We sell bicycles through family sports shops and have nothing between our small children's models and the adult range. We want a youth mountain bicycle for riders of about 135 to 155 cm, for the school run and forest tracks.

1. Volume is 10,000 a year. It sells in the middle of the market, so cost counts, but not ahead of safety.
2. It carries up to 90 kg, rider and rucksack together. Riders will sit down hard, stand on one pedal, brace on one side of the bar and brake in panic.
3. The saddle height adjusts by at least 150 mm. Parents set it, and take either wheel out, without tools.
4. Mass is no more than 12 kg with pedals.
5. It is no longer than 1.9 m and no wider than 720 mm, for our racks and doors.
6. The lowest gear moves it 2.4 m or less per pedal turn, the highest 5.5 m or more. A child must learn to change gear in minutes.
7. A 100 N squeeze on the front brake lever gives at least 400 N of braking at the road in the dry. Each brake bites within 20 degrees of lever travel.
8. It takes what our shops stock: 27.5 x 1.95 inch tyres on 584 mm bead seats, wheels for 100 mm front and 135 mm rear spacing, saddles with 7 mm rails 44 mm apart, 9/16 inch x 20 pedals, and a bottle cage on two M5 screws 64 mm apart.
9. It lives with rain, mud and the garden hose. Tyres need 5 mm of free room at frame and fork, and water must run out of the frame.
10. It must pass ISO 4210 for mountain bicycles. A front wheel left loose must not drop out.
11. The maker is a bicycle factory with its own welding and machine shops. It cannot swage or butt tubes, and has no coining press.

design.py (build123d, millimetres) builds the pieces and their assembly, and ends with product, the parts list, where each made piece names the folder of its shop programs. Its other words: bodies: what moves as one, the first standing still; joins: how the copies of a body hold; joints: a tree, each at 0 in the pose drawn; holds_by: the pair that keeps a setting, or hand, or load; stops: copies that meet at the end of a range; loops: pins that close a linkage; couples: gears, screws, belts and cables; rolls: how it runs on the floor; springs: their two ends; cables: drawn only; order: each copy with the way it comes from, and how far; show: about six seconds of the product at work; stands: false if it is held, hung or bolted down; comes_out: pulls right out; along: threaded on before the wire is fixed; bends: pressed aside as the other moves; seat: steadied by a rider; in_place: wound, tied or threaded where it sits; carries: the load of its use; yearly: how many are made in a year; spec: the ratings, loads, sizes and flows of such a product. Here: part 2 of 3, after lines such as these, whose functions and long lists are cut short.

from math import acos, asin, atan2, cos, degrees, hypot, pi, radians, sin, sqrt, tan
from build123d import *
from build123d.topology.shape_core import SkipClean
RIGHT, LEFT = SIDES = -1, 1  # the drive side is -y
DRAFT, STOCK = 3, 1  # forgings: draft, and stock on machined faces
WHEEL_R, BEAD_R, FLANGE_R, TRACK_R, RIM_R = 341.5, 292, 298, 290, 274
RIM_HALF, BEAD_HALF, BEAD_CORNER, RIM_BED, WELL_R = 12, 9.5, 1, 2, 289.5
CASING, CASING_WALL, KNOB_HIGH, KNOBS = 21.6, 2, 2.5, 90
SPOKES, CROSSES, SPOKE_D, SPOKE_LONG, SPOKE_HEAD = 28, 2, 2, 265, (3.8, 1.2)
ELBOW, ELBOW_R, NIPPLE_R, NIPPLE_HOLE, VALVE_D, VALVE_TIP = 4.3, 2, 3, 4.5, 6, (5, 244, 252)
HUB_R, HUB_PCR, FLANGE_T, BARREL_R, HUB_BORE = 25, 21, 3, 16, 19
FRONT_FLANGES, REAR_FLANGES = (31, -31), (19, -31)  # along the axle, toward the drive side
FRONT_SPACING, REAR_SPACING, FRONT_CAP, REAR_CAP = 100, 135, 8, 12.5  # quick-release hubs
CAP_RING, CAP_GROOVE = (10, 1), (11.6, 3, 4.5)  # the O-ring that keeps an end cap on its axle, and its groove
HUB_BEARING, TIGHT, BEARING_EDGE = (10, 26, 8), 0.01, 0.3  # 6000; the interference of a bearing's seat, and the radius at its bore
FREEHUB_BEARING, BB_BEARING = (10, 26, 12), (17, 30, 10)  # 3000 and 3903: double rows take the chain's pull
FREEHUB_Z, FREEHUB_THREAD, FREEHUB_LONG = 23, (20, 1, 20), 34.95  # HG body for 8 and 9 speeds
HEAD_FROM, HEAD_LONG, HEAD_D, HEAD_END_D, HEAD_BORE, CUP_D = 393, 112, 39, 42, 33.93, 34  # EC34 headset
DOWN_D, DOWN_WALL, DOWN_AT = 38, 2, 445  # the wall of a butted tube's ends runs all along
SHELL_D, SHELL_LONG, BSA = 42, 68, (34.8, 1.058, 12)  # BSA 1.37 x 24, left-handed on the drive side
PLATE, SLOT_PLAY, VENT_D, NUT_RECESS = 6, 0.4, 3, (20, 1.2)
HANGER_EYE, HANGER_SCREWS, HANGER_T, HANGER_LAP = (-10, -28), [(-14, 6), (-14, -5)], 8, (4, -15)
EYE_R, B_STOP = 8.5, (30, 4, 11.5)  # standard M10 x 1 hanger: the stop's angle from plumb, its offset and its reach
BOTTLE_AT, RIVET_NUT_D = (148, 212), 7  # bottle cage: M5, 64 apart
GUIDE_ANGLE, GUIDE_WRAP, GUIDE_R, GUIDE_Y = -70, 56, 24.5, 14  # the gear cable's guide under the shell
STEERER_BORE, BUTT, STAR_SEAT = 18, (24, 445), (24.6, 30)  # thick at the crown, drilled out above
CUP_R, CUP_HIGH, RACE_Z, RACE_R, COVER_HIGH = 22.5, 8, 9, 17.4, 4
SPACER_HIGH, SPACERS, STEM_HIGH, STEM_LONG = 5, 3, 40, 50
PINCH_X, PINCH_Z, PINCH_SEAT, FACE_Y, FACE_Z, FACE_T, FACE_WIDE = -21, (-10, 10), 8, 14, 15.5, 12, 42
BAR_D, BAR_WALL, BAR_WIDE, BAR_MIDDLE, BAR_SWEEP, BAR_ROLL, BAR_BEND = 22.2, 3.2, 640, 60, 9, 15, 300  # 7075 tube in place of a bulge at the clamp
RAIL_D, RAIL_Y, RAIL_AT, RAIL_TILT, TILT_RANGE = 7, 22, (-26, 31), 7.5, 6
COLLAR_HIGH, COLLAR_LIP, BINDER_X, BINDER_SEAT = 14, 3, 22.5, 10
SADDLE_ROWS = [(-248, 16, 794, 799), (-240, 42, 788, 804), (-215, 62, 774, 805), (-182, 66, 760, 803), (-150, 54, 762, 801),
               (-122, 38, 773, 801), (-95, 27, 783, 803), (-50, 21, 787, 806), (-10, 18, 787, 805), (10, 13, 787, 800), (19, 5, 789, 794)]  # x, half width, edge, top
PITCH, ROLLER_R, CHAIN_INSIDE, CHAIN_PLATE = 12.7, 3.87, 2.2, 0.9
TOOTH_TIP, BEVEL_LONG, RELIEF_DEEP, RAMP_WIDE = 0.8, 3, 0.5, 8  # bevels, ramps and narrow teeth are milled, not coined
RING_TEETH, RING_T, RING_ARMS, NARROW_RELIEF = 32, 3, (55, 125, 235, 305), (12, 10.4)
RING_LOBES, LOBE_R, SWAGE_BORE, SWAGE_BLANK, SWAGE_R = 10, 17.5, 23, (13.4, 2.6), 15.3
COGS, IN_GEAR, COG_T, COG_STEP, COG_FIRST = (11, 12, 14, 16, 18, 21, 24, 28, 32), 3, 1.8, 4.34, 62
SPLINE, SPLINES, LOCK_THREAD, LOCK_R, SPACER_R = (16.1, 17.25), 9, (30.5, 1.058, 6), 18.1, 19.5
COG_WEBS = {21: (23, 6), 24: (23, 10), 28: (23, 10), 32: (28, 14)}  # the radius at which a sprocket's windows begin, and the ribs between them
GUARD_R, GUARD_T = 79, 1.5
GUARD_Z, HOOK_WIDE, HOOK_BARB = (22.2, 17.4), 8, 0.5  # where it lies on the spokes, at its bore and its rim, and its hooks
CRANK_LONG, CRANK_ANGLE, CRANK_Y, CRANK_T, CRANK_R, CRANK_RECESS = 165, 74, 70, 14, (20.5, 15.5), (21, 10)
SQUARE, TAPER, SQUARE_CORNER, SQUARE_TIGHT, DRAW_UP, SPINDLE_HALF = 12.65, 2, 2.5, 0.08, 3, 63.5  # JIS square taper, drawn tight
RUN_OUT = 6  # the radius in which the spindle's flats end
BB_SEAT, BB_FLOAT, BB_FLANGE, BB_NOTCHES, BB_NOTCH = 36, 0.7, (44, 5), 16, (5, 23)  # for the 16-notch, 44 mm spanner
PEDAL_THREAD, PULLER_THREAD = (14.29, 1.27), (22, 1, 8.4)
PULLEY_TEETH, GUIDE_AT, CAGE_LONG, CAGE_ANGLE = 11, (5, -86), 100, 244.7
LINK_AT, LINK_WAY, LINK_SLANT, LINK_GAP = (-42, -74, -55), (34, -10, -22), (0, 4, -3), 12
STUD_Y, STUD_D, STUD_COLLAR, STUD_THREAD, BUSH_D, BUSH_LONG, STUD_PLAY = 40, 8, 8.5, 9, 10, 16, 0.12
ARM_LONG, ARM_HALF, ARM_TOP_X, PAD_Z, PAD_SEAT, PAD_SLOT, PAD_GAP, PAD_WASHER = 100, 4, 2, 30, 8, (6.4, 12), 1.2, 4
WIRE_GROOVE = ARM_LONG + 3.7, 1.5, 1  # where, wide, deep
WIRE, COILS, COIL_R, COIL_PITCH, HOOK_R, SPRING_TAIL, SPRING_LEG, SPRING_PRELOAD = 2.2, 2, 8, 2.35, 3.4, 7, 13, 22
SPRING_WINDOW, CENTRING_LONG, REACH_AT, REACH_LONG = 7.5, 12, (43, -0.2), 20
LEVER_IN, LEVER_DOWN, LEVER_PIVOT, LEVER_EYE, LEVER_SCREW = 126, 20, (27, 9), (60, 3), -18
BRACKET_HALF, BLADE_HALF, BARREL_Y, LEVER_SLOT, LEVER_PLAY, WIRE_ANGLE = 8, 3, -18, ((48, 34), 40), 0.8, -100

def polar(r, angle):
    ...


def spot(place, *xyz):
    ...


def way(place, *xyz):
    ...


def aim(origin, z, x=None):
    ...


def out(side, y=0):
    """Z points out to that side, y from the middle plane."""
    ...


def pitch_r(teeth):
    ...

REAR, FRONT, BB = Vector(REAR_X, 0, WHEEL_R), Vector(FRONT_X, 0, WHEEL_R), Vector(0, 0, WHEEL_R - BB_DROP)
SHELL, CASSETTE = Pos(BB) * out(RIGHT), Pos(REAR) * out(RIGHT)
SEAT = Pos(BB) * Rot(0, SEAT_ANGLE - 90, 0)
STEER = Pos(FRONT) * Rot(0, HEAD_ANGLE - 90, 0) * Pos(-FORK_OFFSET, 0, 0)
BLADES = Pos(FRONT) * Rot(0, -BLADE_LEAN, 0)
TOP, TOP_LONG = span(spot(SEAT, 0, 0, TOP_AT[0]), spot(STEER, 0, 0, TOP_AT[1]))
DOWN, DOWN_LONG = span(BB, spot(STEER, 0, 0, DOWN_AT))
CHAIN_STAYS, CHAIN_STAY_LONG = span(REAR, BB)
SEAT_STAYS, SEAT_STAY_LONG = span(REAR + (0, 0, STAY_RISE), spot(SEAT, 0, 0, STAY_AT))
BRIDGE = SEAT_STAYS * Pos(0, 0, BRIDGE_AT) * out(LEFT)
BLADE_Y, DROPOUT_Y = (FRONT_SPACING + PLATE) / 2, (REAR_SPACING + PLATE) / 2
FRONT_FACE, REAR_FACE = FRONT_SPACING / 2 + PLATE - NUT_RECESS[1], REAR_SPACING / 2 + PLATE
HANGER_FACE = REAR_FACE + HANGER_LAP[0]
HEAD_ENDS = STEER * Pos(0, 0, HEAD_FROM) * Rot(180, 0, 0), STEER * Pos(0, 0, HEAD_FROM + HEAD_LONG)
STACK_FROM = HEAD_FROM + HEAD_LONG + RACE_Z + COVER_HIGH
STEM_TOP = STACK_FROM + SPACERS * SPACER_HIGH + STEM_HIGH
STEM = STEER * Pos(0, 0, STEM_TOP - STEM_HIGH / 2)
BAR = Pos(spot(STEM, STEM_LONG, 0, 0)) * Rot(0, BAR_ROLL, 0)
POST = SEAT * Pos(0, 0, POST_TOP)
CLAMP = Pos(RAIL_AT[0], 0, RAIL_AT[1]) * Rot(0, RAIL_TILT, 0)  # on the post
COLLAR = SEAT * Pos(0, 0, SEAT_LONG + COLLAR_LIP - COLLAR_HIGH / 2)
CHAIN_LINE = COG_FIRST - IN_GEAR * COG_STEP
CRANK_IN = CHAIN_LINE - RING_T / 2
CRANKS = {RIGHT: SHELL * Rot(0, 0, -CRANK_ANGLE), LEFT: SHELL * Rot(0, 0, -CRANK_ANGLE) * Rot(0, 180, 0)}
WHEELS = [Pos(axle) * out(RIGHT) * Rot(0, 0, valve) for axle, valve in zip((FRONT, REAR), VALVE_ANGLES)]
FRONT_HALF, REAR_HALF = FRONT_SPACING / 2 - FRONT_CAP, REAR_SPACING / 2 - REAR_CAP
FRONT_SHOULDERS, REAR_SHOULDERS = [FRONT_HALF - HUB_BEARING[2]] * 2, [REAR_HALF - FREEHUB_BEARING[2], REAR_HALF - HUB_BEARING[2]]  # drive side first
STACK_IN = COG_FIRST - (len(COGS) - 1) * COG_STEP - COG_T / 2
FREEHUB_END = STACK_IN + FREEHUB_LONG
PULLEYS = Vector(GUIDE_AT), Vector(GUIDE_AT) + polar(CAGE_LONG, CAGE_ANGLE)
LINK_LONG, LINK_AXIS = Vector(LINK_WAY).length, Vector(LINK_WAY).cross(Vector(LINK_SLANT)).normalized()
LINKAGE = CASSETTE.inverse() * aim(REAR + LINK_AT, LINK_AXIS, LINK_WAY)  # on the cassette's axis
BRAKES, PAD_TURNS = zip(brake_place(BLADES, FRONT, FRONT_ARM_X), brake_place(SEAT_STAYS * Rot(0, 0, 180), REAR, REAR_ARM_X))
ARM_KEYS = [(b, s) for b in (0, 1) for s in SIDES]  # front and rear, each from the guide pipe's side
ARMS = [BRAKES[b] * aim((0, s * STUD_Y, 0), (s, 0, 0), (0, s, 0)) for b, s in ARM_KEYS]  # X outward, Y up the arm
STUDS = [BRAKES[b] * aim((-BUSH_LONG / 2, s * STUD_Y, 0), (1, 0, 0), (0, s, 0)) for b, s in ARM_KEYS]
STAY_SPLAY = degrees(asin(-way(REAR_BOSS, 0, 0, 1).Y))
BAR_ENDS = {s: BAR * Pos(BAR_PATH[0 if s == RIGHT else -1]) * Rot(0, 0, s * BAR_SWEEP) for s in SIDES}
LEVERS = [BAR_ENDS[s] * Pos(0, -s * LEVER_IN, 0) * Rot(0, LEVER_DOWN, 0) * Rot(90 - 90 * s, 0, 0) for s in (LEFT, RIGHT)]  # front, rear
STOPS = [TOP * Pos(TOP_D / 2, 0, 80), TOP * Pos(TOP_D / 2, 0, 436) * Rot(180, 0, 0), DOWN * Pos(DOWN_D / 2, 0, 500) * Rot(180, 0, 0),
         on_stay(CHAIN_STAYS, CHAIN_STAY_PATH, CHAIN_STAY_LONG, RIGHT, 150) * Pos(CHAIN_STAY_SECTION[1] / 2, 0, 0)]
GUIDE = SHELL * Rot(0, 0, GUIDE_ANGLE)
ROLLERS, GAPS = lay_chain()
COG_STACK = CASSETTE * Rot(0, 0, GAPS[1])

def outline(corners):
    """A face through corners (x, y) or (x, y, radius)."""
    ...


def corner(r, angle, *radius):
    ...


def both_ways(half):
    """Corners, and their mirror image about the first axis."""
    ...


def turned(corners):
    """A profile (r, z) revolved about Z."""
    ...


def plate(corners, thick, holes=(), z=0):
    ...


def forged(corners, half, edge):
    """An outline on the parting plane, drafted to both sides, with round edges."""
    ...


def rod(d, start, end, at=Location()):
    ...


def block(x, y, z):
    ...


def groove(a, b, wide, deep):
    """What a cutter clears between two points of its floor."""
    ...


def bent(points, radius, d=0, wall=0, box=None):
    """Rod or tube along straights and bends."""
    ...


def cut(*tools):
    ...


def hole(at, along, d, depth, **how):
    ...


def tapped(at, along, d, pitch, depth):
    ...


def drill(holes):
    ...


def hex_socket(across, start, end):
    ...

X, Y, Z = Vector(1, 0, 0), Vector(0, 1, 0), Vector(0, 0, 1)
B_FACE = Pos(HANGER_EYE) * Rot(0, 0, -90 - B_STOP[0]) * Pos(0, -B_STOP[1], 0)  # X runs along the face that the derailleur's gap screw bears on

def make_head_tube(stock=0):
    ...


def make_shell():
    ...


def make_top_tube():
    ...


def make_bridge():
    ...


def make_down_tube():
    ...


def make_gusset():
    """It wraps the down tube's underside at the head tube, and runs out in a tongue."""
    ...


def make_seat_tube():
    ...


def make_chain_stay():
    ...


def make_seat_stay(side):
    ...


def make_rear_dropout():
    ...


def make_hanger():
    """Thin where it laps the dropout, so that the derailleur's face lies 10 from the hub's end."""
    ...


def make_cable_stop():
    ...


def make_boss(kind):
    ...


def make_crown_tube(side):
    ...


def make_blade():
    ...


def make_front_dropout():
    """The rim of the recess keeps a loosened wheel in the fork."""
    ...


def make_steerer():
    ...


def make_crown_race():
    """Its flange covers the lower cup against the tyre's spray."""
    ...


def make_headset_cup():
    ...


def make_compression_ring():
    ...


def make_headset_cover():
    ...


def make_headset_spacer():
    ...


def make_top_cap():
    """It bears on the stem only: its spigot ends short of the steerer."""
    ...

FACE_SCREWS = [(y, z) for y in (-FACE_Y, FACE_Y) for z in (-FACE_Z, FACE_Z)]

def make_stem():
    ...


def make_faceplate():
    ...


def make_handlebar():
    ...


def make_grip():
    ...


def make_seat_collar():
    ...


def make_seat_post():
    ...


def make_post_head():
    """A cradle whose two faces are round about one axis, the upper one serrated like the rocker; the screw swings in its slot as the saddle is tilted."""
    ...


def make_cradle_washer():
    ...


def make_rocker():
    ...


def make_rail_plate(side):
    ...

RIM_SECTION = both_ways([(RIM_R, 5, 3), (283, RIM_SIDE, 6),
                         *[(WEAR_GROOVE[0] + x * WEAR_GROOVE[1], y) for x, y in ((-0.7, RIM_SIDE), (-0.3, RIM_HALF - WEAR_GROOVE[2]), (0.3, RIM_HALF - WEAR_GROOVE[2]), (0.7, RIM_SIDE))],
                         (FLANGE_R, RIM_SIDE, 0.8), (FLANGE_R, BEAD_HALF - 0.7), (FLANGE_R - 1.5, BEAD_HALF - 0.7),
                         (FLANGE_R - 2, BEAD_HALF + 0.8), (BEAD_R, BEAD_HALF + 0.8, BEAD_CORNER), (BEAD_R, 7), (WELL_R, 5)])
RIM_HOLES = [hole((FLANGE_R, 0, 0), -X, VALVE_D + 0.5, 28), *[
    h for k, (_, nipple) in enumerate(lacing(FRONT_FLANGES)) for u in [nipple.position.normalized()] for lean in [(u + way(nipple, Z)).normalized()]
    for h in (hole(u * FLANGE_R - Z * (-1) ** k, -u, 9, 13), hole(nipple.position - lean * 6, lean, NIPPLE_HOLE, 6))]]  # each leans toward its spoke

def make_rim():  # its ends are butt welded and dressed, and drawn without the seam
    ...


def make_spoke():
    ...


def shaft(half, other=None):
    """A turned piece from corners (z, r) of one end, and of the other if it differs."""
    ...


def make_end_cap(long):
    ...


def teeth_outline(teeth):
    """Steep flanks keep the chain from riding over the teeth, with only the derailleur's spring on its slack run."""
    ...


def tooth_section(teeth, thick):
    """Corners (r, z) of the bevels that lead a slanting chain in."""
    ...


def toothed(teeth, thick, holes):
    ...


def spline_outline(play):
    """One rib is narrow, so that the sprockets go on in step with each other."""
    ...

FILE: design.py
def window(r0, r1, a0, a1, rib, radius):
    """An opening between two radii and two ribs."""
    def edge(r):
        inset = degrees(asin(rib / 2 / r))
        steps = max(1, round(radians(a1 - a0 - 2 * inset) * r / 20))
        return [corner(r, a0 + inset + (a1 - a0 - 2 * inset) * k / steps, radius if k in (0, steps) else 20) for k in range(steps + 1)]
    return edge(r1) + edge(r0)[::-1]


def sprocket_windows(teeth):
    if teeth not in COG_WEBS:
        return []
    n, rim, (hub, rib) = 6, pitch_r(teeth) - 9, COG_WEBS[teeth]
    rings = [(hub, rim, n, rib)] if teeth < 28 else [(hub, rim - 13, n, rib), (rim - 8.5, rim, 2 * n, 6)]
    return [window(a, b, 360 * k / m, 360 * (k + 1) / m, wide, 2.5) for a, b, m, wide in rings for k in range(m)]

def ramps(teeth):
    """The ends of each ramp: where a chain that leaves the next smaller sprocket meets a gap of this one. A step of one tooth needs none."""
    fewer = COGS[COGS.index(teeth) - 1]
    r, step = pitch_r(fewer), teeth - fewer
    long, ahead = sqrt(pitch_r(teeth) ** 2 - r ** 2), degrees(acos(r / pitch_r(teeth)))
    leaves = [360 * (k + long / PITCH - ahead * teeth / 360) / step for k in range(step) if step > 1]
    return [[polar(r, a) + polar(s, a + 90) + Z * (COG_T - RELIEF_DEEP) for s in (long / 4, long)] for a in leaves]


def make_sprocket(teeth):
    with BuildPart() as p:
        add(toothed(teeth, COG_T, [spline_outline(0.1), *sprocket_windows(teeth)]))
        for a, b in ramps(teeth):
            cut(groove(a, b, RAMP_WIDE, COG_T))
    return p.part


TOP_COLLAR, TOP_SPLINE = COG_STEP - COG_T, 0.5  # the collar's length, and the height at which the spline ends


def top_sprocket_blank():
    lip, bore, collar = LOCK_THREAD[0] / 2 + 0.15, SPLINE[0] + 0.1, LOCK_R + 0.2
    return turned([(lip, COG_T), (lip, TOP_SPLINE), (bore, TOP_SPLINE), (bore, -TOP_COLLAR), (collar, -TOP_COLLAR), (collar, 0), *tooth_section(COGS[0], COG_T)])


def make_top_sprocket():
    """Its collar is its spacer and reaches onto the freehub's spline; beyond the body's end it is a closed ring."""
    with BuildPart() as p:
        add(top_sprocket_blank())
        add(plate(teeth_outline(COGS[0]), COG_STEP + 2, z=-TOP_COLLAR - 1), mode=Mode.INTERSECT)
        cut(plate(spline_outline(0.1), COG_STEP, z=TOP_SPLINE - COG_STEP))
    return p.part


def make_sprocket_spacer():
    return make_ring(2 * SPLINE[1] + 0.2, 2 * SPACER_R, COG_STEP - COG_T)


BARB_Z = REAR_FLANGES[0] - FLANGE_T / 2 - 0.05
GUARD_FACE = [(HUB_R + 0.05, BARB_Z), (HUB_R + 0.2, GUARD_Z[0] + GUARD_T), (GUARD_R, GUARD_Z[1] + GUARD_T)]


def make_spoke_guard():
    """It turns with the wheel: its hooks snap behind the hub's flange, between the spokes."""
    barb, tip = HUB_R - HOOK_BARB, BARB_Z - 2
    with BuildPart() as hooks:
        with BuildSketch(Plane.XY.offset(GUARD_Z[0] + GUARD_T)), PolarLocations(HUB_R, SPOKES // 4, 1.5 * 360 / SPOKES):
            Rectangle(6, HOOK_WIDE)
        extrude(amount=-10, taper=2)
    with BuildPart() as p:
        add(turned([*GUARD_FACE, (GUARD_R, GUARD_Z[1]), (HUB_R + 1.5, GUARD_Z[0] - 0.1), (HUB_R + 1.2, tip), (HUB_R + 0.3, tip), (barb, BARB_Z - 0.5), (barb, BARB_Z)]))
        cut(rod(2 * HUB_R + 3, tip, GUARD_Z[0] - 0.1) - hooks.part)
    return p.part


LOCK_TOOL = [corner(r, 30 * k + a) for k in range(12) for r, a in ((10.9, -7), (11.8, -7), (11.8, 7), (10.9, 7))]  # HG lockring tool


def lockring_blank():
    r, long = LOCK_THREAD[0] / 2, LOCK_THREAD[2]
    return turned([(10.6, -long), (r - 0.7, -long), (r, 0.7 - long), (r, -2), (r - 0.9, -2), (r - 0.9, 0), (LOCK_R, 0), (LOCK_R, 1.2), (LOCK_R - 0.8, 2), (10.6, 2)])


def make_lockring():
    with BuildPart() as p:
        add(lockring_blank())
        cut(plate(LOCK_TOOL, 20, z=-10))
    return p.part


def lobes_outline(play):
    """The spline on which the crank drives the chainring."""
    root = LOBE_R - 9 + 3 * play
    return [c for k in range(RING_LOBES) for a in [360 * k / RING_LOBES] for c in (corner(LOBE_R + play, a - 10.5, 1), corner(root, a, 2.6 - play), corner(LOBE_R + play, a + 10.5, 1))]


RING_SECTORS = [(a, (b - a) % 360) for a, b in zip(RING_ARMS, RING_ARMS[1:] + RING_ARMS[:1])]
RING_WINDOWS = [*[window(22, 43, a, a + wide, 12, 2) for a, wide in RING_SECTORS],
                *[window(48.5, 56, a + wide * k / n, a + wide * (k + 1) / n, 6, 2.5) for a, wide in RING_SECTORS for n in [round(wide / 36)] for k in range(n)]]
RING_HOLES = [(polar(r, a), 4.5) for a in RING_ARMS for r in (30, 39)]
NARROW_TEETH = [[polar(pitch_r(RING_TEETH) + 0.7, a) + polar(s * NARROW_RELIEF[1] / 2, a + 90) for s in SIDES]
                for k in range(0, RING_TEETH, 2) for a in [360 * (k + 0.5) / RING_TEETH]]


def make_chainring():
    """Narrow and wide teeth in turn fill the chain's inner and outer links, and keep it on without a guide."""
    with BuildPart() as p:
        add(toothed(RING_TEETH, RING_T, [lobes_outline(0.04), *RING_WINDOWS]))
        cut(*[rod(d, 0, RING_T, Pos(at)) for at, d in RING_HOLES])
        cut(*[groove(a + Z * z, b + Z * z, NARROW_RELIEF[0], RELIEF_DEEP) for a, b in NARROW_TEETH for z in (0, RING_T - RELIEF_DEEP)])
    return p.part


def crank_forging():
    hub, eye = CRANK_R
    deep = CRANK_Y - CRANK_IN + SWAGE_BLANK[1] + STOCK
    with BuildPart() as p:
        add(forged(both_ways([(-hub, hub + 0.5, hub - 1), (CRANK_LONG + eye, eye - 0.5, eye - 1.5)]), CRANK_T / 2, 4.5))
        add(turned([(0, 0), (hub - 0.6, 0), (hub - 0.6 - deep * tan(radians(DRAFT)), -deep, 2), (0, -deep)]))
        cut(Pos(0, 0, -CRANK_T / 2) * forged(both_ways([(30, 9.5, 7), (CRANK_LONG - 22, 7.5, 6)]), 5, 3))  # hollow back
    return p.part


def square_half(y):
    """Half the taper's width, y from the middle plane."""
    return SQUARE / 2 + (SPINDLE_HALF - y) * tan(radians(TAPER))


def make_crank(side, swaged=True):
    """The right one has a spline for the chainring, and a collar that is swaged over it."""
    (recess, deep), (puller, _, long), face, back = CRANK_RECESS, PULLER_THREAD, CRANK_T / 2, CRANK_IN - CRANK_Y
    with BuildPart() as socket:
        for y in (CRANK_IN, CRANK_Y + face - deep):
            with BuildSketch(Plane.XY.offset(y - CRANK_Y)):
                RectangleRounded(*[2 * square_half(y) - SQUARE_TIGHT] * 2, SQUARE_CORNER)
        loft()
    with BuildPart() as p:
        add(crank_forging())
        cut(rod(50, -30, back + RING_T * (side == RIGHT)))
        if side == RIGHT:
            r = SWAGE_R if swaged else SWAGE_BLANK[0]
            high = SWAGE_BLANK[1] * (SWAGE_BLANK[0] ** 2 - SWAGE_BORE ** 2 / 4) / (r ** 2 - SWAGE_BORE ** 2 / 4)
            add([plate(lobes_outline(0), RING_T, z=back), Pos(0, 0, back - high) * make_ring(SWAGE_BORE, 2 * r, high)])
        cut(socket.part, rod(recess, face - deep, 30), rod(puller, face - long, 30))
        drill([tapped((CRANK_LONG, 0, face), -Z, *PEDAL_THREAD, CRANK_T + 3)])  # the left pedal's thread is left-handed
    return p.part


SPINDLE_HOLES = [{**tapped((0, 0, s * SPINDLE_HALF), -s * Z, 8, 1, 17), "depth": SPINDLE_HALF + 1} for s in SIDES]


def spindle_blank(stock=0):
    """Its ends are coned, which takes the corners off the squares."""
    r, seat, shank = (BB_BEARING[0] + TIGHT) / 2 + stock, BB_SEAT - BB_BEARING[2], BB_BEARING[0] / 2 - 0.1
    return shaft([(seat, 10), (seat, r), (BB_SEAT + 1, r), (BB_SEAT + 1, shank), (CRANK_IN + 4, shank), (SPINDLE_HALF - 0.7, 7.7), (SPINDLE_HALF, 7), (SPINDLE_HALF, 0)])


def make_spindle():
    root, end = CRANK_IN - DRAW_UP - RUN_OUT, SPINDLE_HALF + 1
    with BuildPart() as flat:
        with BuildSketch(Plane.XZ):
            add(outline([(square_half(end), end), (square_half(root), root, RUN_OUT), (20, root), (20, end)]))
        extrude(amount=10, both=True)
    with BuildPart() as p:
        add(spindle_blank())
        cut(*[Rot(turn, 0, 90 * k) * flat.part for turn in (0, 180) for k in range(4)])
        drill(SPINDLE_HOLES)
    return p.part


CUP_NOTCHES = [polar(BB_NOTCH[1], 360 * k / BB_NOTCHES) for k in range(BB_NOTCHES)]


def bracket_cup_blank(side):
    """The bearings slide into the cups. The right one locates the spindle; the left one has room for a wave washer."""
    r, seat, floor = BSA[0] / 2, BB_BEARING[1] / 2 + 0.015, BB_SEAT - SHELL_LONG / 2 + BB_FLOAT * (side == LEFT)
    rim, high = BB_FLANGE[0] / 2, BB_FLANGE[1]
    return turned([(seat + 0.5, -10), (r - 0.7, -10), (r, -9.3), (r, -2), (r - 0.8, -2), (r - 0.8, 0), (rim, 0), (rim, high - 0.6), (rim - 0.6, high), (8.8, high),
                   (8.8, 3.5), (12, 3.5), (12, floor), (seat, floor), (seat, -9)])


def make_bracket_cup(side):
    with BuildPart() as p:
        add(bracket_cup_blank(side))
        cut(*[rod(BB_NOTCH[0], 0, BB_FLANGE[1], Pos(at)) for at in CUP_NOTCHES])
    return p.part


# ---------------------------------------------------------------- brakes
STUD_HOLE = [tapped((0, 0, BUSH_LONG + 0.3), -Z, 6, 1, 13.5)]
STUD_HEX = 11
CENTRING = aim((COIL_R, SPRING_LEG, 0), (SPRING_LEG, -COIL_R, 0)) * Pos(0, 0, WIRE / 2)  # the tip of the screw on which the spring's hook pushes

ARM_HOLES = [hole((0, 0, 8), -Z, BUSH_D - 0.2, 20, ream=BUSH_D), tapped((ARM_TOP_X, ARM_LONG, ARM_HALF), -Z, 5, 0.8, 10),
             hole((COIL_R, SPRING_LEG, 8), -Z, SPRING_WINDOW, 20), tapped(spot(CENTRING, 0, 0, CENTRING_LONG - 2), way(CENTRING, -Z), 4, 0.7, 9)]

BRACKET_HOLES = [hole((0, -10, 0), Y, BAR_D - 0.2, 28, ream=BAR_D), hole((*LEVER_PIVOT, BRACKET_HALF), -Z, 4.8, 20, ream=4.98),
                 hole((LEVER_SCREW, 0, BRACKET_HALF), -Z, 5.3, BRACKET_HALF + 0.5), tapped((LEVER_SCREW, 0, -0.75), -Z, 5, 0.8, 9),
                 tapped((LEVER_EYE[0], BARREL_Y - 1, 0), Y, 6, 1, 18), tapped((REACH_AT[0], BARREL_Y - 1, 0), Y, 4, 0.7, 15.5)]
LEVER_HOLES = [hole((*LEVER_PIVOT, BLADE_HALF), -Z, 4.9, 9, ream=5.1), hole((*LEVER_EYE, BLADE_HALF), -Z, 7.1, 9),
               hole(polar(8, WIRE_ANGLE) + LEVER_EYE, polar(-1, WIRE_ANGLE), 3.5, 6)]


def make_brake_stud():
    with BuildPart() as p:
        add(hex_socket(STUD_HEX, -STUD_COLLAR, 0))
        add([rod(STUD_D - STUD_PLAY, 0, BUSH_LONG + 0.3), rod(8, -STUD_COLLAR - STUD_THREAD, -STUD_COLLAR)])
        drill(STUD_HOLE)
    return p.part


def arm_forging():
    top = ARM_LONG + 7
    with BuildPart() as p:
        add(forged([(-9, -9, 8), (7, -9, 8), (20.5, 12.5, 3), (9, 19.5, 3), (9, 45, 3), (-9, 45, 3)], 7.5, 1.5))
        add(forged([(-7, 36, 2.5), (7.5, 36, 2.5), (7.5, 43, 8), (14, 56, 16), (7, 90, 10), (ARM_TOP_X + 6, top, 5), (ARM_TOP_X - 6, top, 5),
                    (-2, 90, 10), (0, 60, 14), (-7, 47, 6)], ARM_HALF, 1.5))
    return p.part


def make_brake_arm():
    (wide, long), (y, gap, deep) = PAD_SLOT, WIRE_GROOVE
    with BuildPart() as p:
        add(arm_forging())
        cut(block((-10, 15), (y - gap / 2, y + gap / 2), (ARM_HALF - deep, 10)))  # the washer crushes the wire into it
        cut(*[block(x, (PAD_Z - 10, PAD_Z + 10), (-10, 10)) for x in ((PAD_SEAT, 10), (-10, -PAD_SEAT))])
        with BuildSketch(Plane.YZ), Locations((PAD_Z, 0)):
            SlotOverall(long, wide)
        extrude(amount=10, both=True, mode=Mode.SUBTRACT)
        drill(ARM_HOLES)
    return p.part


def spring_legs(hand):
    """The wire from its tail in the boss to the coil, and from the coil to its hook in the arm. Braking winds the coil tighter."""
    high = -BUSH_LONG / 2 - WIRE / 2 - 0.1
    low = high - COILS * COIL_PITCH
    return ([Vector(COIL_R, y, hand * z) for y, z in ((-SPRING_TAIL, low - 8), (-SPRING_TAIL, low), (0, low))],
            [Vector(COIL_R, y, hand * z) for y, z in ((0, high), (SPRING_LEG, high), (SPRING_LEG, 5))])


def make_brake_spring(hand):
    tail, leg = spring_legs(hand)
    thick, high = WIRE + 0.1, COILS * COIL_PITCH + WIRE + 0.1
    with BuildPart() as p:
        with BuildSketch(Plane.XZ), Locations((COIL_R, (tail[-1].Z + leg[0].Z) / 2)):
            SlotOverall(high, thick, rotation=90)
        revolve(axis=Axis.Z)
        add([bent(points, HOOK_R, WIRE) for points in (tail, leg)])
    return p.part


def bracket_forging():
    x = LEVER_EYE[0]
    with BuildPart() as p:
        add(forged([(-25, -6, 3), (22, -6, 8), (REACH_AT[0] - 5, BARREL_Y, 4), (x + 7.5, BARREL_Y, 2.5), (x + 7.5, 2, 6), (36, 8, 8),
                    (31, 16, 5), (20, 16, 5), (17, 6, 3), (-25, 6, 3)], BRACKET_HALF, 1.5))
        add(out(LEFT) * turned([(0, -7.9), (15, -6.9, 2), (15, 6.9, 2), (0, 7.9)]))
    return p.part


def make_lever_bracket():
    centre, r = LEVER_SLOT
    with BuildPart() as p:
        add(bracket_forging())
        cut(rod(2 * r, -BLADE_HALF - LEVER_PLAY / 2, BLADE_HALF + LEVER_PLAY / 2, Pos(centre)), block((-30, -5), (-10, 10), (-0.75, 0.75)))
        drill(BRACKET_HOLES)
    return p.part


def lever_forging():
    centre, r = LEVER_SLOT
    heel = r - (Vector(LEVER_EYE) - centre).length  # it rests on the floor of the bracket's slot
    with BuildPart() as p:
        add(forged([(21, 4, 5), (50, -1, 20), (64, 0, 3), (64, 12, 10), (60, 30, 2.5), (53, 30, 2.5), (49, 15, 6), (21, 15, 5)], BLADE_HALF, 1))
        add(Pos(LEVER_EYE) * turned([(0, -BLADE_HALF), (heel - 0.2, -BLADE_HALF, 1), (heel, 0), (heel - 0.2, BLADE_HALF, 1), (0, BLADE_HALF)]))
        add(forged([(55, 19, 3), (63, 20, 3), (62, 44, 30), (65, 78, 25), (74, 91, 3), (68, 96, 3), (58, 81, 25), (54, 43, 30)], 5.5, 2))
    return p.part


def make_brake_lever():
    with BuildPart() as p:
        add(lever_forging())
        cut(Pos(LEVER_EYE) * Rot(0, 0, WIRE_ANGLE) * block((0, 9), (-1, 1), (0, 5)))  # lets the wire in as its nipple slides into the eye
        drill(LEVER_HOLES)
    return p.part


# ---------------------------------------------------------------- bought parts
def make_screw(d, long, button=False):
    head, high = ({4: (7.6, 2.2), 5: (9.5, 2.75), 6: (10.5, 3.3)} if button else {5: (8.5, 5), 8: (13, 8)})[d]
    with BuildPart() as p:
        add(turned([(0, -long), (d / 2, -long), (d / 2, 0), (head / 2, 0), (head / 2, high, high * 0.75 if button else 0.5), (0, high)]))
        cut(hex_socket(0.65 * d, high / 2, high))
    return p.part


def make_ring(bore, d, long):
    return turned([(bore / 2, 0), (d / 2, 0), (d / 2, long), (bore / 2, long)])


def make_set_screw(d, long):
    with BuildPart() as p:
        add(turned([(0, -long), (0.39 * d, -long), (d / 2, 0.12 * d - long), (d / 2, 0), (0, 0)]))
        cut(hex_socket(d / 2, -2.5, 0))
    return p.part


def make_wave_washer():
    """Drawn a little into the cup and the bearing's outer ring, which it presses apart."""
    r, thick = BB_BEARING[1] / 2 - 0.3, 0.4
    with BuildPart() as p:
        with BuildSketch(Plane.XZ):
            with BuildLine():
                for z in (0, thick):
                    ThreePointArc((-r - 1, z - 0.2), (0, z + BB_FLOAT - thick + 0.1), (r + 1, z - 0.2))
                for s in SIDES:
                    Line((s * (r + 1), -0.2), (s * (r + 1), thick - 0.2))
            make_face()
        extrude(amount=r + 1, both=True)
        add(Pos(0, 0, -1) * make_ring(2 * r - 5, 2 * r, 3), mode=Mode.INTERSECT)
    return p.part


def make_pad_washer():
    """A dished and a domed washer, which let the shoe be toed in and squared to the rim."""
    return turned([(3.3, 0), (6, 0), (6, 2), (5.3, 2), (6, 2.8), (6, PAD_WASHER), (3.3, PAD_WASHER)])


def make_nut(d, across, high):
    with BuildPart() as p:
        add(hex_socket(across, 0, high))
        Hole(d / 2)
    return p.part


def make_bearing(bore, d, wide):
    """The balls, which hold the two rings together, are drawn as a ridge on the inner one."""
    mid, ridge = (bore + 0.32 * (d - bore)) / 2, 0.7
    gap = lambda play: [(mid + play + r, wide / 2 + z) for r, z in ((0, -wide / 2), (0, -ridge), (ridge, 0), (0, ridge), (0, wide / 2))]
    return turned([(bore / 2, wide, BEARING_EDGE), (bore / 2, 0, BEARING_EDGE), *gap(0)]), turned([(d / 2, wide), (d / 2, 0), *gap(0.2)])


def make_headset_bearing():  # 41 x 30.2 x 6.5, 45 degree seats
    top = RACE_Z - 0.5
    return (turned([(15.1, 2), (17.5, 2), (17.5, top), (RACE_R - 0.5, top), (15.1, RACE_Z - RACE_R + 15.1)]),
            turned([(17.7, 2), (18.5, 2), (20.5, 4), (20.5, top), (17.7, top)]))


def make_star_nut():
    r = STAR_SEAT[0] / 2
    return turned([(3, 0), (r, 0), (r, -1), (5, -2.5), (5, -9), (r, -9), (r, -10), (5, -12), (3, -12)])


def make_rivet_nut():
    r = RIVET_NUT_D / 2
    return turned([(2.5, 1), (5, 1), (5, 0), (r, 0), (r, -DOWN_WALL - 0.6), (r + 0.9, -DOWN_WALL - 1.1), (r, -DOWN_WALL - 1.8), (r, -10), (2.5, -10)])


def make_nipple():
    r = NIPPLE_R
    with BuildPart() as p:
        Sphere(r, arc_size2=30, align=Align.NONE)
        add(rod(3.9, -12.5, 0))
        Hole(SPOKE_D / 2)
    return p.part


def casing_section(inset):
    with BuildSketch() as s:
        with Locations((WHEEL_R - KNOB_HIGH - CASING, 0)):
            Circle(CASING - inset)
        with Locations((BEAD_R + max(inset - CASING_WALL, 0), 0)):
            Rectangle(12, 2 * (BEAD_HALF - 0.7 - inset), align=(Align.MIN, Align.CENTER))
    return s.face()


def make_tyre():
    crown, rows = Pos(WHEEL_R - KNOB_HIGH - CASING, 0, 0), range(-2, 3)
    with BuildPart() as p:
        with BuildSketch(Plane.XZ):
            add([casing_section(0), crown * outline([corner(CASING + 0.9, 30 * row - 15) for row in range(-2, 4)] + [(-5, 15), (-5, -15)])])
            with Locations((BEAD_R, 0)):
                Rectangle(4, 2 * BEAD_HALF + 1.6, align=(Align.MIN, Align.CENTER))
            add([casing_section(CASING_WALL), outline(RIM_SECTION)], mode=Mode.SUBTRACT)
        revolve(axis=Axis.Z)
    knob = block((CASING - 1, CASING + KNOB_HIGH - 0.1), (-7, 7), (-3.9, 3.9))
    with SkipClean():
        return p.part.fuse(*[Rot(0, 0, 360 * (k + row / 2 + 0.5) / KNOBS) * crown * Rot(0, 30 * row, 0) * knob for k in range(KNOBS) for row in rows])


def make_inner_tube():
    with BuildPart() as p:
        with BuildSketch(Plane.XZ):
            add(casing_section(CASING_WALL))
            add(casing_section(CASING_WALL + 0.9), mode=Mode.SUBTRACT)
        revolve(axis=Axis.Z)
        cut(rod(VALVE_D, BEAD_R - 2, BEAD_R + 2, Rot(0, 90, 0)))
    return p.part


def make_valve():
    r, foot, (d, tip, neck) = VALVE_D / 2, BEAD_R + 0.9, VALVE_TIP
    return turned([(0, tip), (d / 2, tip), (d / 2, neck), (r, neck), (r, foot), (0, foot)])


def make_valve_cap():
    d, tip, neck = VALVE_TIP
    return turned([(0, tip - 2), (3.2, tip - 2, 1.5), (3.8, neck), (d / 2, neck), (d / 2, tip - 0.6), (0, tip - 0.6)])


def make_rim_tape():
    with BuildPart() as p:
        add(turned(both_ways([(WELL_R, 5), (BEAD_R - 0.5, 6.6), (BEAD_R - 0.1, 6.3), (WELL_R + 0.5, 4.8)])))
        drill(RIM_HOLES[:1])
    return p.part


def make_freehub():
    """The core, which screws into the hub shell, and the splined body, whose pawls drive it."""
    (d, _, long), seat, wide = FREEHUB_THREAD, (FREEHUB_BEARING[1] - TIGHT) / 2, FREEHUB_BEARING[2]
    core = turned([(7, FREEHUB_Z - long), (d / 2, FREEHUB_Z - long), (d / 2, FREEHUB_Z), (14.5, FREEHUB_Z), (14.5, REAR_HALF), (seat, REAR_HALF),
                   (seat, REAR_HALF - wide), (9.5, REAR_HALF - wide), (7, 40)])
    with BuildPart() as p:
        add([plate(spline_outline(0), FREEHUB_LONG, z=STACK_IN), rod(39, FREEHUB_Z + 0.3, STACK_IN)])
        cut(rod(29.1, 0, FREEHUB_END), rod(LOCK_THREAD[0], REAR_HALF, FREEHUB_END))
    return core, p.part


def make_quick_release(d, long, head, lever):
    """Rod, cam head and lever; the head bears on z = 0."""
    with BuildPart() as p:
        add(turned([(0, -long), (d / 2, -long), (d / 2, 0), (head / 2, 0), (head / 2, 5), (head / 2 - 2, 7), (head / 2 - 2, 16, 2), (0, 16)]))
        add(Rot(90, 0, 0) * plate(lever, 8, z=-4))
    return p.part


def make_knurled_nut(d, head, long):
    with BuildPart() as p:
        add(turned([(d / 2, 0), (head / 2, 0), (head / 2, long / 2), (head / 2 - 2, long, 1), (d / 2, long)]))
        cut(*[rod(head / 7, 2, long, Pos(polar(head / 2, 45 * k))) for k in range(8)])
    return p.part


def make_chain():
    lobe = [(PITCH / 2 + x, y) for x, y in ((4, 1.6), (1.6, 4), (-1.6, 4), (-5, 2.7))]
    face, solids = outline(both_ways([(-x, y) for x, y in lobe] + [(x, y) for x, y in lobe[::-1]])), []
    for k, (a, b) in enumerate(zip(ROLLERS, ROLLERS[1:] + ROLLERS[:1])):
        place, z = aim((a + b) / 2, Z, b - a), CHAIN_INSIDE / 2 + k % 2 * (CHAIN_PLATE + 0.05)
        solids += [Solid.extrude(face.moved(place * Pos(0, 0, s * z)), Z * s * CHAIN_PLATE) for s in SIDES]
    reach = CHAIN_INSIDE / 2 + 2 * CHAIN_PLATE + 0.3
    pin = hex_socket(3.4, -reach, reach) + plate([corner(ROLLER_R, 36 * k) for k in range(10)], CHAIN_INSIDE - 0.1, z=0.05 - CHAIN_INSIDE / 2)
    with SkipClean():
        return solids[0].fuse(*solids[1:], *[Pos(at) * pin for at in ROLLERS])


def make_pedal():
    """The spindle and the platform, with Z out from the crank's face."""
    spindle = turned([(0, -12), (PEDAL_THREAD[0] / 2, -12), (PEDAL_THREAD[0] / 2, 0), (9, 0), (9, 8), (5, 8), (5, 80), (0, 80)])
    with BuildPart() as p:
        windows = [[(s * x, z, 3) for x, z in ((11, z0), (33, z0), (33, z1), (11, z1))] for s in SIDES for z0, z1 in ((21, 47), (53, 80))]
        add(Rot(90, 0, 0) * plate([(-42, 14, 10), (42, 14, 10), (42, 88, 12), (-42, 88, 12)], 17, windows, z=-8.5))
        add(plate(both_ways([(-43, 4), (-36, 6), (-24, 5), (0, 8.4), (24, 5), (36, 6), (43, 4)]), 90), mode=Mode.INTERSECT)
        add(turned([(0, 8.3), (11, 8.3), (10, 90, 2), (0, 90)]))
        add([rod(3, -11, 11, Pos(s * 36, 0, z) * Rot(90, 0, 0)) for s in SIDES for z in (28, 51, 74)])
        cut(rod(10.1, 0, 80.2), hex_socket(6, 87, 90), *[block(x, (-2, 2), (76, 90)) for x in ((-31, -13), (13, 31))])
    return spindle, p.part


def make_saddle():
    home = (POST * CLAMP).inverse()
    with BuildPart() as p:
        for x, half, edge, top in SADDLE_ROWS:
            with BuildSketch(Plane.YZ.offset(x)):
                with BuildLine():
                    shoulder = 0.25 * edge + 0.75 * top
                    Spline((-half, edge), (-0.7 * half, shoulder), (0, top), (0.7 * half, shoulder), (half, edge))
                    Spline((half, edge), (0, max(top - 16, edge + 0.5)), (-half, edge))
                make_face()
        loft()
        for s in SIDES:
            rail = [(-190, s * 30, 790), *[spot(POST * CLAMP, x, s * RAIL_Y, 0) for x in (-32, 56)], (-32, s * 6, 796)]
            add(bent(rail, 12, RAIL_D))
    return home * p.part


def make_derailleur():
    """Bolt, bracket, link, cage and pulley, the bracket and the cage about the cassette's axis."""
    face, gap = HANGER_FACE, CHAIN_INSIDE / 2 + 2 * CHAIN_PLATE + 0.6
    room = LINKAGE * block((-5, LINK_LONG + 5), (-25, 35), (-8.2, 8.2))
    with BuildPart() as bolt:
        add(turned([(0, -HANGER_T), (5, -HANGER_T), (5, 7), (7.5, 7), (7.5, 10, 1), (0, 10)]))
        cut(hex_socket(5, 5, 10))
    with BuildPart() as bracket:
        add(plate([(-1, -19, 8), (-50, -20, 9), (-56, -58, 6), (-38, -58, 4), (-32, -39, 4), (-1, -37, 8)], 7, z=face))
        add([rod(17, face - 14, face + 9, Pos(-41, -30)), LINKAGE * plate([(-14, -6, 4), (5, -6, 4), (5, 18, 4), (-14, 18, 4)], 24, z=-12)])
        add([rod(4, 0, 16, aim((-50, -40 - 7 * k, face + 3.5), (-1, 0.2, 0))) for k in range(2)])  # limit screws
        gap_screw = B_FACE * Pos(B_STOP[2] - 1.7, 0, face - HANGER_T / 2) * Rot(90, 0, 0)
        add([rod(4, 0, 16, gap_screw), gap_screw * block((-3, 4), (-3.5, HANGER_T), (6, 12))])
        cut(room, rod(10.1, 0, 99, Pos(HANGER_EYE)), Pos(-41, -30) * hex_socket(5, face + 5, face + 9))
        add([rod(4, -11, 11, LINKAGE * Pos(0, y, 0)) for y in (0, LINK_GAP)])
    with BuildPart() as link:
        with BuildSketch():
            SlotCenterPoint((LINK_LONG / 2, 0), (0, 0), 8)
            with Locations((0, 0), (LINK_LONG, 0)):
                Circle(2.05, mode=Mode.SUBTRACT)
        extrude(amount=8, both=True)
    guide, tension = PULLEYS
    with BuildPart() as cage:
        add(Pos(guide) * turned([(0, CHAIN_LINE + gap), (15, CHAIN_LINE + gap), (17, 82), (17, 93, 5), (0, 93)]))
        add(LINKAGE * Pos(LINK_LONG, 0, 0) * plate([(-5, -6, 4), (14, -6, 4), (14, 18, 4), (-5, 18, 4)], 24, z=-12))
        cut(room)
        add([rod(4, -11, 11, LINKAGE * Pos(LINK_LONG, y, 0)) for y in (0, LINK_GAP)])
        arm = Pos(guide) * Rot(0, 0, CAGE_ANGLE)
        side = [(-20, -8, 10), (-20, 25, 18), (28, 27, 40), (75, 9, 30), (CAGE_LONG + 2, 9, 5), (CAGE_LONG + 27, 4, 4), (CAGE_LONG + 26, -24, 20),
                (CAGE_LONG + 3, -34, 2), (CAGE_LONG - 2, -26, 2), (CAGE_LONG - 8, -9, 6), (60, -4, 30), (25, 2, 12), (5, -12, 8)]
        lights = [[(34, 8, 2), (58, 3, 2), (58, 9, 2), (34, 17, 2)], [(64, 0, 1.5), (86, -3, 1.5), (86, 3, 1.5), (64, 6, 1.5)],
                  [(CAGE_LONG + x, y, r) for x, y, r in ((9, 1, 2), (21, 0, 2), (20, -20, 14), (4, -25, 2), (0, -10, 2))]]
        add([arm * plate(side, 2, lights, z=CHAIN_LINE + gap), arm * plate([(-9, -8, 6), (-9, 12, 6), *side[2:]], 2, lights, z=CHAIN_LINE - gap - 2)])
        add([rod(8, CHAIN_LINE - gap - 2.5, CHAIN_LINE + gap + 3, Pos(at)) for at in PULLEYS])
        add(rod(4, CHAIN_LINE - gap - 1, CHAIN_LINE + gap + 1, arm * Pos(CAGE_LONG + 5, -30, 0)))
    with BuildPart() as pulley:
        add([plate(teeth_outline(PULLEY_TEETH), COG_T, z=-COG_T / 2), rod(18, 0.1 - gap, gap - 0.1)])
        Hole(4.05)
    return bolt.part, bracket.part, link.part, cage.part, pulley.part


SPOOL = Pos(28, 0, -32)

def make_shifter():
    """The housing with its bar clamp and release trigger, and the thumb lever on the spool's axis."""
    with BuildPart() as body:
        add([rod(29, -5, 5, out(LEFT)), block((2, 14), (-5, 5), (-30, 0))])
        add(SPOOL * forged([(-24, -20, 16), (20, -20, 16), (20, 26, 8), (-24, 22, 16)], 11, 5))
        add([rod(10, 20, 44, SPOOL * Pos(10, 0, 0) * out(LEFT)), SPOOL * plate([(8, -15), (16, -15), (14, -44, 3), (5, -42, 3)], 12, z=-6)])
        cut(rod(BAR_D, -10, 10, out(LEFT)))
        add(rod(8, -16, 0, SPOOL))
    with BuildPart() as lever:
        add(plate([(9, 9, 8), (-12, 9, 8), (-34, -34, 4), (-26, -40, 4), (9, -8, 8)], 4, z=-15.2))
        Hole(4.05)
    return body.part, lever.part


def make_brake_pad():
    """Shoe, threaded post and the inner pair of spherical washers, with Z out along the post from the arm's middle."""
    face = RIM_HALF + PAD_GAP - STUD_Y
    with BuildPart() as p:
        with BuildSketch(Plane.XY.offset(face)):
            add(outline([(-30, -6, 2), (0, -4.5, 200), (30, -6, 2), (30, 3, 2), (0, 4.5, 200), (-30, 3, 2)]))
        extrude(amount=12)
        add([rod(9, face + 12, -PAD_SEAT - PAD_WASHER), Rot(180, 0, 0) * Pos(0, 0, PAD_SEAT) * make_pad_washer(), rod(6, face + 12, PAD_SEAT + PAD_WASHER + 6.5)])
    return p.part


PIPE_PATH = [Vector(22, 0, 1.5), Vector(-32, 0, 1.5), Vector(-32, 42, 1.5)]


def make_guide_pipe():
    """The cradle, which is screwed to the arm's top, and the pipe that hooks into it."""
    with BuildPart() as p:
        add(plate([(-6, -6, 5), (24, -6, 2), (24, 11, 2), (-6, 11, 2)], 1.5))
        add(Pos(0, 8, 1.5) * bent(PIPE_PATH, 25, 5))
        add(rod(8, 22, 46, Pos(0, 8, 3) * Rot(0, 90, 0)))
        cut(rod(5.2, -1, 2))
    return p.part


def make_cable_guide():
    """A channel round the shell's underside, with a boss for its screw."""
    r, floor, y = SHELL_D / 2, GUIDE_R - 0.7, GUIDE_Y
    with BuildPart() as p:
        with BuildSketch(Plane.XZ.rotated((0, 0, -GUIDE_WRAP / 2))):
            add(outline([(r, -7), (floor, -7), (floor, y - 3.5), (r + 6, y - 3), (r + 6, y - 1.2), (floor, y - 1.2), (floor, y + 1.2), (r + 6, y + 1.2), (r + 6, y + 3), (r, y + 3.5)]))
        revolve(axis=Axis.Z, revolution_arc=GUIDE_WRAP)
        add(rod(11, r + 0.5, GUIDE_R, Rot(0, 90, 0)))
        cut(rod(5.3, 0, 30, Rot(0, 90, 0)))
    return p.part


def make_adjuster():
    return turned([(1.1, -10), (3, -10), (3, 0), (6, 0), (6, 4), (4.5, 5), (5.5, 15, 1), (2.6, 15), (2.6, 6), (1.1, 6)])


def make_crank_bolt():
    with BuildPart() as p:
        add(turned([(0, -15), (4, -15), (4, 0), (9.5, 0), (9.5, 2), (7, 2.5), (7, 6), (0, 6)]))
        cut(hex_socket(8, 1, 6))
    return p.part


# ---------------------------------------------------------------- assembly
SKEWER_LEVER = [(-5, 8, 2), (18, 10.5, 10), (62, 11, 1.5), (62, 15, 1.5), (18, 16, 10), (-5, 15, 2)]
BINDER_LEVER = [(4, 8, 2), (4, 15, 2), (-24, 18.5, 20), (-54, 7, 1.5), (-52, 3, 1.5), (-23, 13.5, 18)]
NUT_LONG = 13
SKEWERS = BLADES * out(LEFT, FRONT_FACE) * Rot(0, 0, -85), CHAIN_STAYS * out(LEFT, REAR_FACE) * Rot(0, 0, -90)
SKEWER_LONG = 2 * FRONT_FACE + NUT_LONG, HANGER_FACE + REAR_FACE + NUT_LONG
HUB_SEATS = [Pos(FRONT) * out(s, z) for s, z in zip(SIDES, FRONT_SHOULDERS)] + [Pos(REAR) * out(LEFT, REAR_SHOULDERS[1])]
FREEHUB_SEAT = Pos(REAR) * out(RIGHT, REAR_SHOULDERS[0])
CAP_SEATS = [Pos(axle) * out(s, half + sum(CAP_GROOVE[1:]) / 2) for axle, half in ((FRONT, FRONT_HALF), (REAR, REAR_HALF)) for s in SIDES]
BOSS_PLACES = [stud * Pos(0, 0, -STUD_COLLAR) * Rot(0, 0, s * b * STAY_SPLAY) * Rot(90, 0, 0) for stud, (b, s) in zip(STUDS, ARM_KEYS)]
PADS = [arm * Pos(0, PAD_Z, 0) * Rot(0, 90, 0) * Rot(0, 0, s * PAD_TURNS[b]) for arm, (b, s) in zip(ARMS, ARM_KEYS)]
ARM_TOPS = [BRAKES[b] * aim((ARM_HALF, s * (STUD_Y + ARM_TOP_X), ARM_LONG), X, Y) for b, s in ARM_KEYS]
BARRELS = [lever * Pos(LEVER_EYE[0], BARREL_Y, 0) * out(RIGHT) for lever in LEVERS]
VALVES = [wheel * Rot(0, 90, 0) for wheel in WHEELS]
BOTTLES = [DOWN * Pos(-DOWN_D / 2, 0, z) * Rot(0, -90, 0) for z in BOTTLE_AT]
COG_PLACES = [COG_STACK * Pos(0, 0, COG_FIRST - k * COG_STEP - COG_T / 2) for k in range(len(COGS))]
PULLEY_PLACES = [CASSETTE * Pos(at) * Pos(0, 0, CHAIN_LINE) * Rot(0, 0, gap) for at, gap in zip(PULLEYS, GAPS[2:])]
RING, RAILS, LINKS = CRANKS[RIGHT] * Pos(0, 0, CRANK_IN), POST * CLAMP, CASSETTE * LINKAGE

if __name__ == "__main__":
    chain_stay, rear_dropout, front_dropout, blade, stop = make_chain_stay(), make_rear_dropout(), make_front_dropout(), make_blade(), make_cable_stop()
    stay_boss, fork_boss, stud, arm, pad, pipe = make_boss("stay"), make_boss("fork"), make_brake_stud(), make_brake_arm(), make_brake_pad(), make_guide_pipe()
    springs, bracket, lever, adjuster = {s: make_brake_spring(s) for s in SIDES}, make_lever_bracket(), make_brake_lever(), make_adjuster()
    cup, spacer, grip, rivet_nut = make_headset_cup(), make_headset_spacer(), make_grip(), make_rivet_nut()
    rim, spoke, nipple, tyre, tube, valve, tape = make_rim(), make_spoke(), make_nipple(), make_tyre(), make_inner_tube(), make_valve(), make_rim_tape()
    front_cap, rear_cap, cog_spacer, crank_bolt = make_end_cap(FRONT_CAP), make_end_cap(REAR_CAP), make_sprocket_spacer(), make_crank_bolt()
    o_ring, valve_cap, pad_washer = Torus(sum(CAP_RING) / 2, CAP_RING[1] / 2), make_valve_cap(), make_pad_washer()
    hub_inner, hub_outer = make_bearing(*HUB_BEARING)
    freehub_inner, freehub_outer = make_bearing(*FREEHUB_BEARING)
    bb_inner, bb_outer = make_bearing(*BB_BEARING)
    head_inner, head_outer = make_headset_bearing()
    freehub_core, freehub_body = make_freehub()
    pedal_spindle, pedal = make_pedal()
    mech_bolt, mech_bracket, mech_link, mech_cage, pulley = make_derailleur()
    shifter, shift_lever = make_shifter()
    m4x10, m4x12, m5x8, m5x12, m6x12 = [make_screw(d, long, True) for d, long in ((4, 10), (4, CENTRING_LONG), (5, 8), (5, 12), (6, 12))]
    m5x16, m5x20, m5x25 = [make_screw(5, long) for long in (16, 20, 25)]
    washer, nut, bush, pin = make_ring(6.4, 12, 1.6), make_nut(6, 10, 5.2), make_ring(STUD_D, BUSH_D, BUSH_LONG), rod(5, 0, 2 * BRACKET_HALF)

    assembly = Compound(children=[
        SHELL * make_shell(),  # Bracket shell
        DOWN * make_down_tube(),  # Down tube
        SEAT * make_seat_tube(),  # Seat tube
        TOP * make_top_tube(),  # Top tube
        STEER * Pos(0, 0, HEAD_FROM) * make_head_tube(),  # Head tube
        DOWN * make_gusset(),  # Gusset
        *[CHAIN_STAYS * Rot(0, 0, 90 - 90 * s) * chain_stay for s in SIDES],  # Chain stay
        SEAT_STAYS * make_seat_stay(RIGHT),  # Right seat stay
        SEAT_STAYS * make_seat_stay(LEFT),  # Left seat stay
        BRIDGE * make_bridge(),  # Stay bridge
        *[CASSETTE * Pos(0, 0, -s * DROPOUT_Y - PLATE / 2) * rear_dropout for s in SIDES],  # Rear dropout
        *[place * stay_boss for place in BOSS_PLACES[2:]],  # Stay boss
        *[place * stop for place in STOPS],  # Cable stop
        *[place * rivet_nut for place in BOTTLES],  # Rivet nut
        *[place * Pos(0, 0, 1) * m5x12 for place in BOTTLES],  # Bottle screw
        GUIDE * make_cable_guide(),  # Cable guide
        GUIDE * Pos(GUIDE_R, 0, 0) * Rot(0, 90, 0) * m5x8,  # Guide screw
        CASSETTE * Pos(0, 0, HANGER_FACE) * make_hanger(),  # Hanger
        *[CASSETTE * Pos(*at, HANGER_FACE) * m4x10 for at in HANGER_SCREWS],  # Hanger screw
        STEER * make_steerer(),  # Steerer
        BLADES * make_crown_tube(RIGHT),  # Right crown tube
        BLADES * make_crown_tube(LEFT),  # Left crown tube
        *[BLADES * Pos(0, s * BLADE_Y, 0) * blade for s in SIDES],  # Fork blade
        *[BLADES * Rot(0, 0, 90 + 90 * s) * out(RIGHT, FRONT_SPACING / 2) * front_dropout for s in SIDES],  # Front dropout
        *[place * fork_boss for place in BOSS_PLACES[:2]],  # Fork boss
        HEAD_ENDS[0] * make_crown_race(),  # Crown race
        *[place * cup for place in HEAD_ENDS],  # Headset cup
        *[place * head_outer for place in HEAD_ENDS],  # Headset bearing outer ring
        *[place * head_inner for place in HEAD_ENDS],  # Headset bearing inner ring
        HEAD_ENDS[1] * make_compression_ring(),  # Compression ring
        HEAD_ENDS[1] * Pos(0, 0, RACE_Z) * make_headset_cover(),  # Headset cover
        *[STEER * Pos(0, 0, STACK_FROM + k * SPACER_HIGH) * spacer for k in range(SPACERS)],  # Headset spacer
        STEM * make_stem(),  # Stem
        STEER * Pos(0, 0, STEM_TOP - 15) * make_star_nut(),  # Star nut
        STEER * Pos(0, 0, STEM_TOP) * make_top_cap(),  # Top cap
        STEER * Pos(0, 0, STEM_TOP + 2.5) * make_screw(6, 30, True),  # Top screw
        *[STEM * Pos(PINCH_X, 0, z) * out(RIGHT, PINCH_SEAT) * m5x20 for z in PINCH_Z],  # Pinch screw
        BAR * make_handlebar(),  # Handlebar
        STEM * Pos(STEM_LONG, 0, 0) * out(RIGHT) * make_faceplate(),  # Faceplate
        *[STEM * Pos(STEM_LONG + FACE_T, *at) * Rot(0, 90, 0) * m5x25 for at in FACE_SCREWS],  # Face screw
        *[BAR_ENDS[s] * out(s) * grip for s in SIDES],  # Grip
        COLLAR * make_seat_collar(),  # Seat collar
        COLLAR * Pos(BINDER_X, 0, 0) * out(LEFT, BINDER_SEAT) * make_quick_release(6, 2 * BINDER_SEAT + 9, 11.8, BINDER_LEVER),  # Seat quick release
        COLLAR * Pos(BINDER_X, 0, 0) * out(RIGHT, BINDER_SEAT) * make_knurled_nut(6, 11.8, 9),  # Seat nut
        POST * make_seat_post(),  # Seat post
        POST * make_post_head(),  # Post head
        RAILS * out(RIGHT) * make_rocker(),  # Rocker
        RAILS * aim((0, 0, 0), X, Y) * make_rail_plate(-1),  # Lower rail plate
        RAILS * aim((0, 0, 0), X, Y) * make_rail_plate(1),  # Upper rail plate
        RAILS * out(RIGHT) * make_cradle_washer(),  # Cradle washer
        RAILS * make_saddle(),  # Saddle
